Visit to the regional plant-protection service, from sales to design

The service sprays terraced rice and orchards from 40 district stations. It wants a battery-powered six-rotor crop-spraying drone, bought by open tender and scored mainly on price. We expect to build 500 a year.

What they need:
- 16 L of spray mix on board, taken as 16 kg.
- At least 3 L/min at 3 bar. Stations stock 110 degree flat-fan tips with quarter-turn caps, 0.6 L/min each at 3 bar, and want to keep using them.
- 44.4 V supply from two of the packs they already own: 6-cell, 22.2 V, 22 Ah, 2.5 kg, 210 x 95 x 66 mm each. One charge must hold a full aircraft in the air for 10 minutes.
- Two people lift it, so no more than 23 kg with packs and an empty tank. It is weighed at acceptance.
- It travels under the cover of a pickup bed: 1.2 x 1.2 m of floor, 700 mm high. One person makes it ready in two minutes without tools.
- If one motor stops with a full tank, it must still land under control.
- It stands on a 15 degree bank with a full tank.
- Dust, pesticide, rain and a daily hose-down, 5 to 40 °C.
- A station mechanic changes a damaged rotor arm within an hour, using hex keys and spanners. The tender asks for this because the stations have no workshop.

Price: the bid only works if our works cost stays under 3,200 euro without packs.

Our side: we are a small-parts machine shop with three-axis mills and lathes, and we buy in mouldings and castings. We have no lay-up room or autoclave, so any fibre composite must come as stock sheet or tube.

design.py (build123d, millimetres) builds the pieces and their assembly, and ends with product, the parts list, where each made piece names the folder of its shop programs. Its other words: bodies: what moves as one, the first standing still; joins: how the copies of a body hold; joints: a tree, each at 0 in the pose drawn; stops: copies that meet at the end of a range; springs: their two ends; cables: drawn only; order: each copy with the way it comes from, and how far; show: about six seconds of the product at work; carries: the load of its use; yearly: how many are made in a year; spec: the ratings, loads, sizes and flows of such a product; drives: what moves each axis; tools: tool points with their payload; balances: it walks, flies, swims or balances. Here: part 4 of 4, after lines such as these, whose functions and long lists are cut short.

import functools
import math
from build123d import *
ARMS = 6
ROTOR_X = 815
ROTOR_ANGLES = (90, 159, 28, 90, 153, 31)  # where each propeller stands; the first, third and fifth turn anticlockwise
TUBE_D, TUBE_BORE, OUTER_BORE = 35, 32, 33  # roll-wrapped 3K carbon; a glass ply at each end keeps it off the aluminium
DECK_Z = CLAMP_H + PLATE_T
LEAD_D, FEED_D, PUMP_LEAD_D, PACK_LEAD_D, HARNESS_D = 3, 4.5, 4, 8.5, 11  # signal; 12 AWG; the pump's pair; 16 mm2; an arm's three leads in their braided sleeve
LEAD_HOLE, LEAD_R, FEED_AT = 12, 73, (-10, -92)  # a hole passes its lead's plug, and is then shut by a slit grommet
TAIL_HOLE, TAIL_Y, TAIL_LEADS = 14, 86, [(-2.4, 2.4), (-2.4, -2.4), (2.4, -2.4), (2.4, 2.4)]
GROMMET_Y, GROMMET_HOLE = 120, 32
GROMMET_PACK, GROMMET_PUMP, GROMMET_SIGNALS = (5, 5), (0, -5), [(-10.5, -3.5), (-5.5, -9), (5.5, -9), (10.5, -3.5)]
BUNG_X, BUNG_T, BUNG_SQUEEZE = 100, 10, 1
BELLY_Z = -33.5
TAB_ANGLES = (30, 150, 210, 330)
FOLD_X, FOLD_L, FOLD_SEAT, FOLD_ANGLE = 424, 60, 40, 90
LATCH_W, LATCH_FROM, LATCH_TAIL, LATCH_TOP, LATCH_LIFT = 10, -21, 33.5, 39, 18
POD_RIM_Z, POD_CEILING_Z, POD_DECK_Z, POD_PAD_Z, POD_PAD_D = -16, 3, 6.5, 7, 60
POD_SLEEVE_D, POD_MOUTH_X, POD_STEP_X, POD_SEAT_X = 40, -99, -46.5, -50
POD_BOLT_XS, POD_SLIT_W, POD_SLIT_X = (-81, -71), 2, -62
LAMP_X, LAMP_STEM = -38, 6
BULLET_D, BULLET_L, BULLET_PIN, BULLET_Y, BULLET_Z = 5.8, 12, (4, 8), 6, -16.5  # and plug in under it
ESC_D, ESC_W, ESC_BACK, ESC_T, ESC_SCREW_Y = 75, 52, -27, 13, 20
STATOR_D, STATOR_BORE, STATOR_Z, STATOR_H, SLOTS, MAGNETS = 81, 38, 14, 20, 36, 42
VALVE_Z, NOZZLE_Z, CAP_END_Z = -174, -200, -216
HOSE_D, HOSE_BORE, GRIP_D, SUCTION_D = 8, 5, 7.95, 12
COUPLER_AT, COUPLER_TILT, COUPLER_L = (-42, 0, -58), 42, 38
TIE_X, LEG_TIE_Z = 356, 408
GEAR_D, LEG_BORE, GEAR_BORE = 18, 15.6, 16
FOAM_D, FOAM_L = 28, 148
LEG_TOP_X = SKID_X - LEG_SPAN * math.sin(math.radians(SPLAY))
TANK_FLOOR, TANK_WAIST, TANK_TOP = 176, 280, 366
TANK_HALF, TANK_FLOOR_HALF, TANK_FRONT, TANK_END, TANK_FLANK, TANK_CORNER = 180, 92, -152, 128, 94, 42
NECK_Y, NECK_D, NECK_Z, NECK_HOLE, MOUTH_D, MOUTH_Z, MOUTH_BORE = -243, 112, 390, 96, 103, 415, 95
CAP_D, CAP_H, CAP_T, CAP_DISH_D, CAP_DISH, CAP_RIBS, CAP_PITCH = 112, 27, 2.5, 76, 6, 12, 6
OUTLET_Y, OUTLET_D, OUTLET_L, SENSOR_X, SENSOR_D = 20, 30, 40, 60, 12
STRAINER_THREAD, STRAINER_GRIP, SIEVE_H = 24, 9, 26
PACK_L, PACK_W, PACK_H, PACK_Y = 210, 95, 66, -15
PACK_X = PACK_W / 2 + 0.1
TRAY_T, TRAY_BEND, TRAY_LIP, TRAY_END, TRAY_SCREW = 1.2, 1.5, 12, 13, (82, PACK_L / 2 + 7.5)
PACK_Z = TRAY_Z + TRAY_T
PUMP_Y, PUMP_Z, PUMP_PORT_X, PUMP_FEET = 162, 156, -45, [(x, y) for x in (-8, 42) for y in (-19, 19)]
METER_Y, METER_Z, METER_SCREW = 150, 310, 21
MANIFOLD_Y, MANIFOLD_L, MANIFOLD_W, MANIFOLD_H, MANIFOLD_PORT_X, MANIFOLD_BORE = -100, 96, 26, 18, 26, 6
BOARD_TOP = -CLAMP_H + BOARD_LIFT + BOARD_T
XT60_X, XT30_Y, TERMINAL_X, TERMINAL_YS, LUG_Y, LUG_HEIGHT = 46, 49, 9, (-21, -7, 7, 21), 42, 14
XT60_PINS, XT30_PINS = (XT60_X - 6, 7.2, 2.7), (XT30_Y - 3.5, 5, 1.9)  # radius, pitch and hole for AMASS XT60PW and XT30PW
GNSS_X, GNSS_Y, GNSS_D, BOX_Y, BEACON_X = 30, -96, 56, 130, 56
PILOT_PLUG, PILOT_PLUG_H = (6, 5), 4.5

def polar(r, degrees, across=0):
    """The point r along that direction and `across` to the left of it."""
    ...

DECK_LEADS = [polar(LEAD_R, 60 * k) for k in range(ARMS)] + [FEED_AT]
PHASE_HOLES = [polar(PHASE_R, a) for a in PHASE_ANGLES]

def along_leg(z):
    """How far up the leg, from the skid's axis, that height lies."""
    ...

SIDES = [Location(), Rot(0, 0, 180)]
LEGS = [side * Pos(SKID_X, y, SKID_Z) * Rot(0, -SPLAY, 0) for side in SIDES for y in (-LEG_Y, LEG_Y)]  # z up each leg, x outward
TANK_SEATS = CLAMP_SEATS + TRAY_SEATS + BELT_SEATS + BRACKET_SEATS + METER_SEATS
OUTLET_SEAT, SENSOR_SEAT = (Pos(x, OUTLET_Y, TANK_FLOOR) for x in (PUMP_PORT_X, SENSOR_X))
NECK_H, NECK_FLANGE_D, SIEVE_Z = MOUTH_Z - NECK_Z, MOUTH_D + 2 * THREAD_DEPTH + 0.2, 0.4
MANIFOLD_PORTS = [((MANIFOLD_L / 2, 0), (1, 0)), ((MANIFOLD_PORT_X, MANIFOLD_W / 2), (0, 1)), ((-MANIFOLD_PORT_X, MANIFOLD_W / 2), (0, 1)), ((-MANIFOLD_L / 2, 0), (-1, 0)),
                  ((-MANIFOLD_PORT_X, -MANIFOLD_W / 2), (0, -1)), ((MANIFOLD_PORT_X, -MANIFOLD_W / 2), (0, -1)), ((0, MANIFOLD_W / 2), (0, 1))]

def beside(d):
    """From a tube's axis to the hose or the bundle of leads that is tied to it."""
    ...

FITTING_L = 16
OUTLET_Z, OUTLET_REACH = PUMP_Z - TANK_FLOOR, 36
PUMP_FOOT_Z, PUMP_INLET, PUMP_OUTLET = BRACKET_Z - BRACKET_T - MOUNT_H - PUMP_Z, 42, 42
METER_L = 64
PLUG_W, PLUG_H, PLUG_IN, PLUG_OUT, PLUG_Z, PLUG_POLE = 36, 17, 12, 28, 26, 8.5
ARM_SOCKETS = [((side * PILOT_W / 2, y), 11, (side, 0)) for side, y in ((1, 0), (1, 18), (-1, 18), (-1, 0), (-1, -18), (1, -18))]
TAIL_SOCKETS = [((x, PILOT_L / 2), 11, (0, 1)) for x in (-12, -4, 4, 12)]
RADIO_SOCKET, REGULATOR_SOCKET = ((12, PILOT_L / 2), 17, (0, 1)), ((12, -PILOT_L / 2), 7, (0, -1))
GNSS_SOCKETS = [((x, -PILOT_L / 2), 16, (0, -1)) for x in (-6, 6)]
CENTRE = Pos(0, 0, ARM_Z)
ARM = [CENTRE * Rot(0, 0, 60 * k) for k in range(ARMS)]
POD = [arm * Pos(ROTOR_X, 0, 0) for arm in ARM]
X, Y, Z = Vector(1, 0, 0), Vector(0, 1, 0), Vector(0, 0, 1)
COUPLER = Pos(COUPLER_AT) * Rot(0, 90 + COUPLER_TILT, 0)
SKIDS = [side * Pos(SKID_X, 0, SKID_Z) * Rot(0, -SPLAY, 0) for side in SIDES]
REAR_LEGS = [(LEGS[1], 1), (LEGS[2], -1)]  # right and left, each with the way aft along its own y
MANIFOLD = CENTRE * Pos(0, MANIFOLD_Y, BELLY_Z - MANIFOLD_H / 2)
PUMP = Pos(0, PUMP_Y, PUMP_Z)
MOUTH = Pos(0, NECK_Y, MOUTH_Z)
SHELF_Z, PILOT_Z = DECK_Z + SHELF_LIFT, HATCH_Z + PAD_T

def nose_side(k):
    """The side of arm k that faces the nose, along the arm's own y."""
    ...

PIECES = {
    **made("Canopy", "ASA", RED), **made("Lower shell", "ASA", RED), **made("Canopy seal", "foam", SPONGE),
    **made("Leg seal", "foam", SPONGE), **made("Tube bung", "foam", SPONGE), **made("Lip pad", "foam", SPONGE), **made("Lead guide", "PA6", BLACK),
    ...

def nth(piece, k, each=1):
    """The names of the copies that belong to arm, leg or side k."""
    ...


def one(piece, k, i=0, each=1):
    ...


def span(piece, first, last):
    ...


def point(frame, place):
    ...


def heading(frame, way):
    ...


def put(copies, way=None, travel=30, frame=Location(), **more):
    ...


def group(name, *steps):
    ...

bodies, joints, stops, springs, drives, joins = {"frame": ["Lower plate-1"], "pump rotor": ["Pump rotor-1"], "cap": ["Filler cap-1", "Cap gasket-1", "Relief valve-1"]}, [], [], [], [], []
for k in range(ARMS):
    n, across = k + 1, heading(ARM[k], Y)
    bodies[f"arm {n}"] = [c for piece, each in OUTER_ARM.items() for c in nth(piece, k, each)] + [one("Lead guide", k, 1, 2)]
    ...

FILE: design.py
joints += [{"name": "pump", "type": "hinge", "on": "frame", "moves": "pump rotor", "at": point(PUMP, (0, 0, 0)), "axis": [1, 0, 0]},
           {"name": "cap", "type": "screw", "on": "frame", "moves": "cap", "at": point(MOUTH, (0, 0, 0)), "axis": [0, 0, 1], "pitch": CAP_PITCH, "range": [0, 360 * (CAP_H - 3) // CAP_PITCH],
            "comes_out": True,  # the thread lets go after about two turns, and the rest of the way is a lift
            "holds_by": ["Cap gasket-1", "Filler neck-1"]}]
drives.append({"joint": "pump", "by": ["Pump-1", "Pump rotor-1"], "rated": 0.18, "peak": 0.35, "speed": 18000, "brake": False})
CROSSBAR_OF_LEG = (1, 2, 2, 1)
for k in range(len(LEGS)):
    leg, skid, bar = f"Leg-{k + 1}", f"Skid-{k // 2 + 1}", f"Crossbar-{CROSSBAR_OF_LEG[k]}"
    joins += [[c, other, "clamp"] for c in nth("Skid tee", k, 2) for other in (leg, skid)]
    joins += [[one(piece, k), other, "clamp"] for piece in ("Brace tee A", "Brace tee B") for other in (leg, bar)]
    joins += [[one("Skid foam", k), skid, "glue"], [one("Skid plug", k), skid, "press"], [one("Leg seal", k), "Lower shell-1", "glue"]]
joins += [[c, "Tank-1", "weld"] for c in [*span("Tank insert", 1, len(TANK_SEATS)), "Tank outlet-1", "Level sensor-1", "Filler neck-1"]]  # spin-welded
joins += [[c, "Canopy-1", "press"] for c in span("Tab insert", 1, 4)]  # melted in with a hot tip
joins += [[c, "Upper plate-1", "press"] for c in [*span("Deck bush", 1, len(DECK_LEADS)), "Tail bush-1"]] + [["Breather-1", "Hatch-1", "press"], ["Grommet-1", "Lower shell-1", "press"]]
joins += [["Leg tie-1", "Leg-2", "tie"], ["Leg tie-2", "Leg-3", "tie"], ["Cap gasket-1", "Filler cap-1", "press"], ["Relief valve-1", "Filler cap-1", "press"],
          ["Filler sieve-1", "Filler neck-1", "rests"]]
joins += [[f"Pack plug-{n}", f"Pack-{n}", "press"] for n in (1, 2)]  # held by its sprung contacts, and pulled by hand
joins += [[c, "Power board-1", "solder"] for c in span("Arm connector", 1, 6) + span("Small connector", 1, 2) + span("Power terminal", 1, 2)]
# Stuck on with double-sided tape
joins += [[c, "Upper plate-1", "glue"] for c in ("Canopy seal-1", "Regulator-1", "Radio receiver-1")]
joins += [[c, "Antenna shelf-1", "glue"] for c in span("Satellite receiver", 1, 2)] + [[c, "Pack tray-1", "glue"] for c in span("Lip pad", 1, 4)]
joins += [["Damping pad-1", "Hatch-1", "glue"], ["Flight controller-1", "Damping pad-1", "glue"], ["Status lamp-1", "Lower shell-1", "glue"]]


# ---- Order of assembly
def arm_steps(k):
    """Motor, pod and fold are built on the bench; the finished arm is group "arm k"."""
    n, arm, side = k + 1, ARM[k], Y * nose_side(k)
    bearings = [[one("Bearing outer ring", k, i, 2), one("Bearing inner ring", k, i, 2)] for i in (0, 1)]

    def rivets(piece):
        return [put(copy, way, 12, arm) for copy, way in zip(nth(piece, k, 2), (-Y, Y))]

    return [
        group(f"bell {n}", put(f"Motor bell-{n}"), put(f"Motor shaft-{n}", Z, 45), put(f"Magnet ring-{n}", -Z, 40)),
        group(f"motor {n}", put(f"Motor base-{n}"), put(bearings[1], -Z, 35), put(f"Stator-{n}", Z, 30), put(f"@bell {n}", Z, 40),
              put([f"Bearing spacer-{n}", f"Shaft spacer-{n}"], -Z, 25), put(bearings[0], -Z, 12), put(f"Shaft washer-{n}", -Z, 5), put(f"Shaft screw-{n}", -Z, 14)),
        group(f"pod {n}", put(f"Motor mount-{n}"), put(nth("Phase bush", k, 3), Z, 8), put(f"@motor {n}", Z, 25), put(nth("Motor screw", k, 4), -Z, 32), put(f"Speed controller-{n}", -Z, 26),
              put(nth("Controller screw", k, 2), -Z, 30), put(nth("Phase plug", k, 3), Y, BULLET_PIN[1] + 1, arm), put(f"Pod cover-{n}", -Z, 10), put(nth("Cover screw", k, 4), -Z, 14), put(f"Arm lamp-{n}", -Z, 8),
              put(f"Rod hanger-{n}", -Z, 24), put(f"Hanger bolt-{n}", -Y, 28, arm), put(f"Hanger nut-{n}", Y, 8, arm), put(f"Drop rod-{n}", -Z, 24), put(f"Rod clamp-{n}", -Z, 12),
              put([f"{piece}-{n}" for piece in ("Nozzle body", "Nozzle cap", "Fan tip")], -Z, 24), put(f"Rod screw-{n}", -X, 14, arm),
              put(f"Drop hose-{n}", in_place="threaded"), put([f"Hose coupler-{n}", *nth("Coupler collet", k, 2)], -Z, 17, POD[k] * COUPLER)),
        group(f"fork {n}", put(f"Fold fork-{n}"), put(one("Lead guide", k, 1, 2), -X, 12, arm), put(f"Outer tube-{n}", X, 45, arm), *rivets("Outer rivet")),
        group(f"arm {n}", put(f"Fold socket-{n}"), put(one("Fold bush", k, 0, 2), -Y, 14, arm), put(one("Fold bush", k, 1, 2), Y, 14, arm), put(f"Catch pin-{n}", -Y, 34, arm),
              put(one("Lead guide", k, 0, 2), X, 12, arm), put(f"Inner tube-{n}", -X, 45, arm), *rivets("Inner rivet"), put(f"@fork {n}", X, 20, arm), put(nth("Friction washer", k, 2), -Z, 16),
              put(f"Pin spring-{n}", -Y, 5, arm), put(f"Fold pin-{n}", -Y, 55, arm), put(f"Pin washer-{n}", Y, 10, arm), put(f"Pin nut-{n}", Y, 10, arm), put(f"Latch spring-{n}", Z, 16),
              put(f"Latch-{n}", Z, 16), put(f"Latch pin-{n}", -Y, 34, arm), put(f"Root collar-{n}", -X, 185, arm), put(f"Tube bung-{n}", -X, 28, arm), put(f"@pod {n}", X, 55, arm),
              put(nth("Pod bolt", k, 2), side, 50, arm), put(nth("Pod nut", k, 2), -side, 10, arm))]


def leg_steps(k):
    leg = LEGS[k]
    return [put(one("Leg socket", k), -Z, 20, leg), put(nth("Leg screw", k, 2), Z, 65), put(one("Leg", k), -Z, 45, leg),
            put(one("Gear bolt", k, 0, 5), -Y, 34, leg), put(one("Gear nut", k, 0, 5), Y, 10, leg)]


def tee_steps(k):
    leg = LEGS[k]
    steps = []
    for i, halves, way in ((1, nth("Skid tee", k, 2), X), (2, nth("Brace tee A", k) + nth("Brace tee B", k), Y)):
        steps += [put(halves[0], way, 16, leg), put(halves[1], -way, 16, leg), put([*nth("Gear bolt", k, 5)[2 * i - 1:2 * i + 1], one("Tee screw", k, 2 * i - 2, 4)], way, 34, leg),
                  put([*nth("Gear nut", k, 5)[2 * i - 1:2 * i + 1], one("Tee screw", k, 2 * i - 1, 4)], -way, 16, leg)]
    return steps


def saddle_steps(k):
    leg = LEGS[k]
    return [put(nth("Tank insert", k, 2), X, 15, leg), put(one("Tank saddle", k), X, 10, leg), put(nth("Tank screw", k, 2), X, 16, leg)]


def tank_clamp_steps(k):
    return [put(one("Tank clamp", k), X, 16, LEGS[k]), put(nth("Clamp screw", k, 2), X, 24, LEGS[k])]


def every(piece, each):
    return span(piece, 1, ARMS * each)


def blade_washers(over):
    """Those under the blades (0) or over them (1)."""
    return [copy for k in range(ARMS) for copy in nth("Blade washer", 2 * k + over, 2)]


order = [step for k in range(ARMS) for step in arm_steps(k)] + [
    group("board", put("Power board-1"), put(span("Arm connector", 1, 6) + span("Small connector", 1, 2) + span("Power terminal", 1, 2), Z, 15)),
    group("top deck", put("Upper plate-1"), put("Canopy seal-1", Z, 10), put(["Regulator-1", "Radio receiver-1"], Z, 10), put(span("Shelf post", 1, 3), Z, 10), put(span("Shelf screw", 1, 3), -Z, 12)),
    group("hatch", put("Hatch-1"), put("Breather-1", Z, 8), put("Damping pad-1", Z, 10), put("Flight controller-1", Z, 10)),
    group("shelf", put("Antenna shelf-1"), put(span("Satellite receiver", 1, 2), Z, 10)),
    group("manifold", put("Manifold-1"), *[put(f"Push fitting-{i + 1}", (*way, 0), 12) for i, (_, way) in enumerate(MANIFOLD_PORTS)]),
    group("belly", put("Lower shell-1"), put("Grommet-1", -Z, 10), put(span("Leg seal", 1, 4), -Z, 8), put("@manifold", -Z, 10), put(span("Manifold screw", 1, 2), -Z, 30), put("Status lamp-1", -Z, 10)),
    group("canopy", put("Canopy-1"), *[put(f"Tab insert-{i + 1}", polar(1, a), 8) for i, a in enumerate(TAB_ANGLES)]),
    group("cap", put("Filler cap-1"), put("Cap gasket-1", -Z, 28), put("Relief valve-1", Z, 12)),
    group("pump", put(["Pump-1", "Pump rotor-1"]), put(span("Pump mount", 1, 4), Z, 10), put("Pump bracket-1", Z, 10), put(span("Pump screw", 1, 4), Z, 10)),
    group("tank", put("Tank-1"), *[step for k in range(len(LEGS)) for step in saddle_steps(k)], put(span("Tank insert", 9, 16), Z, 15), put(span("Tank insert", 17, 22), Y, 15),
          put("Filler neck-1", Z, 10), put(["Tank outlet-1", "Level sensor-1"], -Z, 34), put("Strainer-1", -Z, OUTLET_L + 2), put("Pack tray-1", Z, 20), put(span("Insert screw", 1, 4), Z, 14),
          put(span("Lip pad", 1, 4), Z, 16), put("@pump", Y, 20), put("Flowmeter-1", Y, 20), put(span("Insert screw", 9, 14), Y, 14)),
    put("Lower plate-1"), put(span("Board spacer", 1, 4), Z, 12), put(span("Board nut", 1, 4), -Z, 10), put("@board", Z, 10), put(span("Board screw", 1, 4), Z, 10),
    put(every("Root saddle", 2), Z, 10), put(every("Saddle screw", 4), -Z, 14), put(span("Hatch post", 1, 4), Z, 10), put("@belly", -Z, 40), put(span("Shell screw", 1, 4), -Z, 24),
    *[put(f"@arm {k + 1}", Z, 30) for k in range(ARMS)], put(every("Root clamp", 2), Z, 25), put(span("Frame post", 1, 8), Z, 45), put("@top deck", Z, 20),
    put(every("Root screw", 1), Z, 14), put(every("Clamp bolt", 4), Z, 40), put([*span("Deck bush", 1, len(DECK_LEADS)), "Tail bush-1"], Z, 8),
    put("@hatch", Z, 10), put(span("Hatch screw", 1, 4), Z, 16), put("@shelf", Z, 10), put(span("Shelf screw", 4, 6), Z, 12),
    *[step for k in range(len(LEGS)) for step in leg_steps(k)],
    put("@tank", -Z, 370), *[step for k in range(len(LEGS)) for step in tank_clamp_steps(k)],
    put(span("Crossbar", 1, 2), -Z, 30), *[put(f"Skid-{i + 1}", -Z, 20, skid) for i, skid in enumerate(SKIDS)], *[step for k in range(len(LEGS)) for step in tee_steps(k)],
    *[put(f"{piece}-{2 * i + j + 1}", Y * way, travel, side) for piece, travel in (("Skid foam", FOAM_L + 5), ("Skid plug", 15)) for i, side in enumerate(SIDES) for j, way in enumerate((-1, 1))],
    put(every("Hose tie", 1) + span("Leg tie", 1, 2), in_place="tied"),
    put("@canopy", Z, 100), *[put(f"Canopy screw-{i + 1}", polar(1, a), 10) for i, a in enumerate(TAB_ANGLES)],
    put(every("Hub yoke", 1), Z, 10), put(every("Hub screw", 4), Z, 25), put(blade_washers(0), Z, 12), put(every("Blade CCW", 1) + every("Blade CW", 1), Z, 14),
    put(every("Blade bush", 2), Z, 10), put(blade_washers(1), Z, 5), put(every("Disc spring", 2), Z, 5), put(every("Hub strap", 1), Z, 10), put(every("Strap screw", 1) + every("Blade bolt", 2), Z, 25),
    *[{"put": [pack], "path": [[0, 0, TRAY_LIP + 2], [0, 260, 0]]} for pack in span("Pack", 1, 2)],
    put(span("Pack belt", 1, 2), in_place="tied"), put(span("Insert screw", 5, 8), Z, 12),  # the belts stay screwed down and open at their buckles
    put(span("Pack plug", 1, 2), Y, PLUG_IN + 6), put("Filler sieve-1", Z, NECK_H + SIEVE_H + 4), put("@cap", Z, 30, lead=CAP_PITCH, at=point(MOUTH, (0, 0, 0)))]


# ---- Cables and hoses
# Rails: 44.4 V from the two packs in series, 88 A on average and 330 A for seconds, by 16 mm2 silicone leads to four 85 A terminals a pole on the power board;
#        the pack plugs are the isolator, and each pack's own protection board guards it against a short. Plus and minus lie together, to spare the compasses.
#        5.3 V 5 A from the regulator, which the board feeds through a 3 A fuse.
# Each motor: three 12 AWG tails with bullet plugs into the speed controller under it, which takes 44.4 V, 55 A peak, by two 12 AWG leads from its XT60 on the board,
#        and throttle and lamp current by a signal lead from the flight controller. There are no brakes or encoders; the transmitter arms and stops the motors.
#        An arm's three leads run in one braided sleeve, which is too stiff to loop out of the open fold and slides back over the lead guides as it shuts.
# Pump: 44.4 V 2 A from the board through a 5 A fuse, and its speed by a signal lead. Flowmeter, level sensor, status lamp, both satellite receivers
#        and the radio receiver: 5.3 V and signal by one lead each from a keyed socket of the flight controller.
# Liquid: filler sieve, strainer, 12 mm suction hose, pump with its bypass, flowmeter, manifold, six 8 mm hoses, anti-drip valves, fan tips: 3.6 L/min at 3 bar.
def via(frame, *stations, body="frame"):
    return [[body, point(frame, place), heading(frame, way)] for place, way in stations]


def cable(d, finish, *runs):
    return {"d": d, "finish": finish, "through": [station for run in runs for station in run]}


def slack(x0, x1, y, z):
    """Easy turns along a tube's wall. An arm's two tubes have 55 mm to spare, of which the fold draws 42."""
    def place(t):
        return Vector(x0 + t * (x1 - x0), y, z) + Vector(0, *polar(SLACK_R * (1 - (2 * t - 1) ** 4) ** 2, 360 * t * (x1 - x0) / SLACK_PITCH))

    ends = [(place(t), X) for t in (0, 1)]
    return [ends[0], *[(place(i / 16), place(i / 16 + 0.001) - place(i / 16 - 0.001)) for i in range(1, 16)], ends[1]]


def harness(k, y=0, z=0):
    """From the bung through the fold to the pod's mouth: the sleeve, or a lead that lies so far off its middle."""
    inner = [((BUNG_X - 2, y, z), X), *slack(*SLACK_XS[0], y, z), ((FOLD_X - 14, y, z - 3), X)]
    outer = [((FOLD_X + 14, y, z - 3), X), *slack(*SLACK_XS[1], y, z), ((ROTOR_X + POD_BOLT_XS[0], y, z - 8), X), ((ROTOR_X + POD_BOLT_XS[1] + 6, y, z - 8), X)]
    return via(ARM[k], *inner) + via(ARM[k], *outer, body=f"arm {k + 1}")


def at_socket(socket, way=1):
    """Where a lead leaves (way 1) or enters its plug on the flight controller."""
    place, z, out = socket
    return Vector(*place, PILOT_Z + z) + Vector(out) * PILOT_PLUG[1], Vector(out) * way


def through_deck(x, y):
    """Downward through a bush in the upper plate."""
    return [((x, y, DECK_Z + 1), -Z), ((x, y, DECK_Z - 3.5), -Z)]


def from_pilot(i):
    """A signal lead from the flight controller's tail, down through the upper plate, round the pack leads and out through the grommet."""
    (x, y), (out, aft) = TAIL_LEADS[i], GROMMET_SIGNALS[i]
    return via(CENTRE, at_socket(TAIL_SOCKETS[i]), ((x * (1.8 if y > 0 else 1), TAIL_Y + y - 15, PILOT_Z + 11), Y), *through_deck(x, TAIL_Y + y),
               ((math.copysign(15, x), TAIL_Y + y + 12, -1), (0, 0.8, -1)), ((out, GROMMET_Y + aft, BELLY_Z + 5), -Z), ((out, GROMMET_Y + aft, BELLY_Z - 2), -Z))


def on_leg(side, rise):
    """The place and the way up of what is tied behind a rear leg, so far above its tie."""
    leg, aft = REAR_LEGS[side]
    return point(leg, (0, aft * beside(GEAR_D), along_leg(LEG_TIE_Z) + rise)), Vector(heading(leg, Z))


def down_leg(across, aft):
    """One lead of the bundle that goes round the packs' way out, by the right rear leg to the tank's tail."""
    run = [((42, 108, 457), (1, -0.1, 0)), ((108, 102, 456), (1, -0.2, -0.2)), *[(place, -up) for place, up in (on_leg(0, 8), on_leg(0, -8))],
           ((168, 128, 345), (-0.3, 0.75, -0.6)), ((122, 156, 315), (-0.9, 0.2, -0.4))]
    frames = [(Vector(place), Vector(way).normalized(), Vector(way).cross(Y).normalized()) for place, way in run]
    return via(WORLD, *[(place + side * across + side.cross(way) * aft, way) for place, way, side in frames])


WORLD, HOSE, WIRE = Location(), "clear", "black rubber"
SLACK_XS, SLACK_R, SLACK_PITCH = ((BUNG_X + BUNG_T, FOLD_X - FOLD_SEAT), (FOLD_X + FOLD_SEAT, ROTOR_X + POD_MOUTH_X - 20)), 10, 106
cables = []
for k in range(ARMS):
    arm, outer = ARM[k], f"arm {k + 1}"
    cables.append(cable(HARNESS_D, "black fabric", harness(k)))
    for side, finish in ((1, "red rubber"), (-1, WIRE)):  # looking outward, plus is the left pin of the XT60
        y = side * XT60_PINS[1] / 2
        cables.append(cable(FEED_D, finish, via(arm, ((XT60_X + 24, y, BOARD_TOP + 4.5), X)), harness(k, side * 2.3, -1.3), via(POD[k], ((ESC_BACK, y, -7.5), X), body=outer)))
    swing = (0, -1, 1, 0, -1, 1)[k]  # the leads of the four slanted arms leave sideways and swing round
    cables.append(cable(LEAD_D, WIRE, via(CENTRE, at_socket(ARM_SOCKETS[k])), via(arm, ((LEAD_R - 15, 9 * swing, PILOT_Z + 11), (1, -0.6 * swing, 0)), *through_deck(LEAD_R, 0)),
                        harness(k, 0, 2.9), via(POD[k], ((ESC_BACK, 0, -2), X), body=outer)))
    cables += [cable(FEED_D, WIRE, via(POD[k], ((x, y, STATOR_Z - 3.5), -Z), ((x, y, -1), -Z), ((x, BULLET_Y + BULLET_L, BULLET_Z), -Y), body=outer)) for x, y in PHASE_HOLES]
    cables.append(cable(1.2, WIRE, via(POD[k], ((LAMP_X, 0, POD_RIM_Z), Z), ((ESC_BACK, -9, -8), X), body=outer)))
    port, way = MANIFOLD_PORTS[k]
    past_leg = [((way[0] * (LEG_TOP_X + 16), -8, 0), way)] if k % 3 == 0 else []
    cables.append(cable(HOSE_D, HOSE, via(MANIFOLD, (Vector(port) + Vector(way) * (FITTING_L - 10), way), (Vector(port) + Vector(way) * (FITTING_L + 4), way), *past_leg),
                        via(arm, ((270 if k % 3 == 0 else 225, 0, -40), (1, 0, 0.1)), ((TIE_X, 0, -beside(TUBE_D)), X), ((FOLD_X - 12, 0, -48), (1, 0, -0.25))),
                        via(arm, ((FOLD_X + 110, 0, -56), X), ((ROTOR_X - 130, 0, -32), X), body=outer),
                        via(POD[k] * COUPLER, ((0, 0, -COUPLER_L / 2 - 2), Z), ((0, 0, -3), Z), body=outer)))
LEAD_Y, LEAD_Z = PACK_Y + PACK_L / 2 + PLUG_OUT, PACK_Z + PLUG_Z
for way, finish in ((1, "red rubber"), (-1, WIRE)):  # they cross once on their way to the terminals, so that the fields of the two loops cancel
    x, y = way * GROMMET_PACK[0], GROMMET_Y + GROMMET_PACK[1]
    cables.append(cable(PACK_LEAD_D, finish, via(WORLD, ((way * (PACK_X + PLUG_POLE), LEAD_Y, LEAD_Z), Y), ((way * 42, LEAD_Y + 31, LEAD_Z + 26), (-way * 0.7, 0, 1))),
                        via(CENTRE, ((x, y, BELLY_Z - 2), Z), ((x, y, BELLY_Z + 4), Z), ((x * 0.6, y - 29, way * 4.5 + 2), -Y), ((-x * 0.6, LUG_Y + 27, way * 4 + 2), (-way * 0.35, -1, -way * 0.12)),
                            ((-way * TERMINAL_X, LUG_Y, BOARD_TOP + LUG_HEIGHT), -Y))))
cables.append(cable(PACK_LEAD_D, WIRE, via(WORLD, ((PLUG_POLE - PACK_X, LEAD_Y, LEAD_Z), Y), ((0, LEAD_Y + 37, LEAD_Z + 15), X), ((PACK_X - PLUG_POLE, LEAD_Y, LEAD_Z), -Y))))
cables += [
    cable(LEAD_D, WIRE, via(CENTRE, ((FEED_AT[0], 12 - BOX_Y, DECK_Z + 11), Y), ((FEED_AT[0], FEED_AT[1] - 10, DECK_Z + 11), Y), *through_deck(*FEED_AT), ((0, -XT30_Y - 16.5, BOARD_TOP + 2.6), Y))),
    cable(2.5, WIRE, via(CENTRE, ((12, 12 - BOX_Y, DECK_Z + 7), Y), at_socket(REGULATOR_SOCKET, -1))),
    cable(2.5, WIRE, via(CENTRE, ((15, BOX_Y - 11, DECK_Z + 7), -Y), ((15, TAIL_Y - 6, PILOT_Z + 17), -Y), at_socket(RADIO_SOCKET, -1))),
    *[cable(2.5, WIRE, via(CENTRE, ((x, GNSS_Y + GNSS_D / 2, SHELF_Z + 7), Y), at_socket(socket, -1))) for x, socket in zip((-GNSS_X, GNSS_X), GNSS_SOCKETS)]]
METER = Pos(PUMP_PORT_X, METER_Y, METER_Z)
cables += [
    cable(PUMP_LEAD_D, WIRE, via(CENTRE, ((0, XT30_Y + 16.5, BOARD_TOP + 2.6), Y), ((0, GROMMET_Y - 24, -11), Y), *[((0, GROMMET_Y + GROMMET_PUMP[1], BELLY_Z + z), -Z) for z in (5, -2)]),
          down_leg(0, -1.9), via(WORLD, ((68, PUMP_Y + 44, 205), -Z), ((10, PUMP_Y + 24, PUMP_Z), -Y))),
    cable(LEAD_D, WIRE, from_pilot(0), down_leg(-2.7, 0.3), via(METER, ((40, 32, 0), -X), ((0, 12, 0), -Y))),
    cable(LEAD_D, WIRE, from_pilot(1), down_leg(0, 1.7), via(WORLD, ((62, PUMP_Y + 40, 205), -Z), ((17, PUMP_Y + 24, PUMP_Z), -Y))),
    cable(LEAD_D, WIRE, from_pilot(2), down_leg(2.7, 0.3), via(WORLD, ((76, TANK_END + 2, 200), (0, -0.4, -1)), ((SENSOR_X, OUTLET_Y + 8, TANK_FLOOR - 10), -Y))),
    cable(LEAD_D, WIRE, from_pilot(3), via(CENTRE, ((23, GROMMET_Y - 2, BELLY_Z - 14), X), ((BEACON_X - 12, GROMMET_Y, BELLY_Z - 7), (1, 0, 0.3)))),
    cable(SUCTION_D, HOSE, via(WORLD, ((PUMP_PORT_X, OUTLET_Y + OUTLET_REACH - 14, PUMP_Z), Y), ((PUMP_PORT_X, PUMP_Y - PUMP_INLET + 14, PUMP_Z), Y))),
    cable(HOSE_D, HOSE, via(PUMP, ((PUMP_PORT_X, 0, PUMP_OUTLET - 11), Z), ((PUMP_PORT_X, 0, PUMP_OUTLET + 3), Z)), via(METER, ((0, 0, -METER_L / 2 - 3), Z), ((0, 0, 11 - METER_L / 2), Z))),
    # The delivery hose keeps under the packs' way out and rises by the left rear leg
    cable(HOSE_D, HOSE, via(METER, ((0, 0, METER_L / 2 - 11), Z), ((0, 0, METER_L / 2), Z), ((-30, 2, 62), -X)),
          via(WORLD, ((-135, 142, 366), (-0.9, -0.45, -0.1)), on_leg(1, -6), on_leg(1, 6), ((-112, 97, 457), (0.95, 0, 0.3)), ((-50, 62, 467), (0.6, -0.8, 0))),
          via(MANIFOLD, ((0, MANIFOLD_W / 2 + FITTING_L + 20, 0), -Y), ((0, MANIFOLD_W / 2 + FITTING_L - 10, 0), -Y)))]


def for_arms(joint, value, arms=range(ARMS)):
    return {f"{joint} {k + 1}": value for k in arms}


def blades_inward(angle):
    """Both blades of each rotor swung toward the body."""
    return {f"blade {k + 1}{letter}": math.copysign(angle, way * math.sin(math.radians(ROTOR_ANGLES[k] - 60 * k)))
            for k in range(ARMS) for letter, way in (("a", 1), ("b", -1))}


SHOW_SPIN = 5 * 360
show = [{"move": {**for_arms("rotor", SHOW_SPIN, (0, 2, 4)), **for_arms("rotor", -SHOW_SPIN, (1, 3, 5)), "pump": SHOW_SPIN}, "seconds": 3, "steady": True},
        {"move": {**blades_inward(90), **for_arms("latch", LATCH_LIFT)}, "seconds": 0.6},
        {"move": for_arms("fold", FOLD_ANGLE), "seconds": 1},
        {"move": for_arms("fold", 0), "seconds": 1},
        {"move": {**blades_inward(0), **for_arms("latch", 0)}, "seconds": 0.6}]

product = {
    "name": "16 L hexacopter crop sprayer",
    "yearly": 500,
    "pieces": PIECES, "bodies": bodies, "joins": joins, "joints": joints, "stops": stops, "springs": springs, "drives": drives,
    "tools": [{"on": "Tank-1", "at": [0, -25, TANK_WAIST], "payload_kg": 16}],
    "balances": True,
    "carries": [{"on": ["Tank-1"], "newtons": 160}],
    "cables": cables, "order": order, "show": show,
    "spec": {"grams": 20000, "volts": 44.4, "size": [None, None, 600],
             # The line works at 3 bar and the pump's bypass opens at 4.5; the tank bears its liquid's head and its relief valve's 15 mbar; a rotor pulls 15 kgf at most
             "loads": [{"in": "Manifold-1", "bar": 4.5}, {"in": "Tank-1", "bar": 0.04}, {"on": "Motor mount-1", "newtons": 147, "way": [0, 0, 1], "at": point(POD[0], (0, 0, POD_PAD_Z))}],
             "flows": [{"of": "water", "bar": 0.025, "in": [0, NECK_Y, NECK_Z], "out": point(OUTLET_SEAT, (0, OUTLET_REACH - 2, OUTLET_Z)), "bore": 3},
                       {"of": "water", "bar": 3, "in": point(MANIFOLD, (0, MANIFOLD_W / 2 + FITTING_L - 2, 0)), "out": point(MANIFOLD, (MANIFOLD_L / 2 + FITTING_L - 2, 0, 0)), "bore": 5},
                       {"of": "water", "bar": 3, "in": point(POD[0] * COUPLER, (0, 0, 4 - COUPLER_L / 2)), "out": point(POD[0], (0, 0, CAP_END_Z + 1)), "bore": 1}]},
}
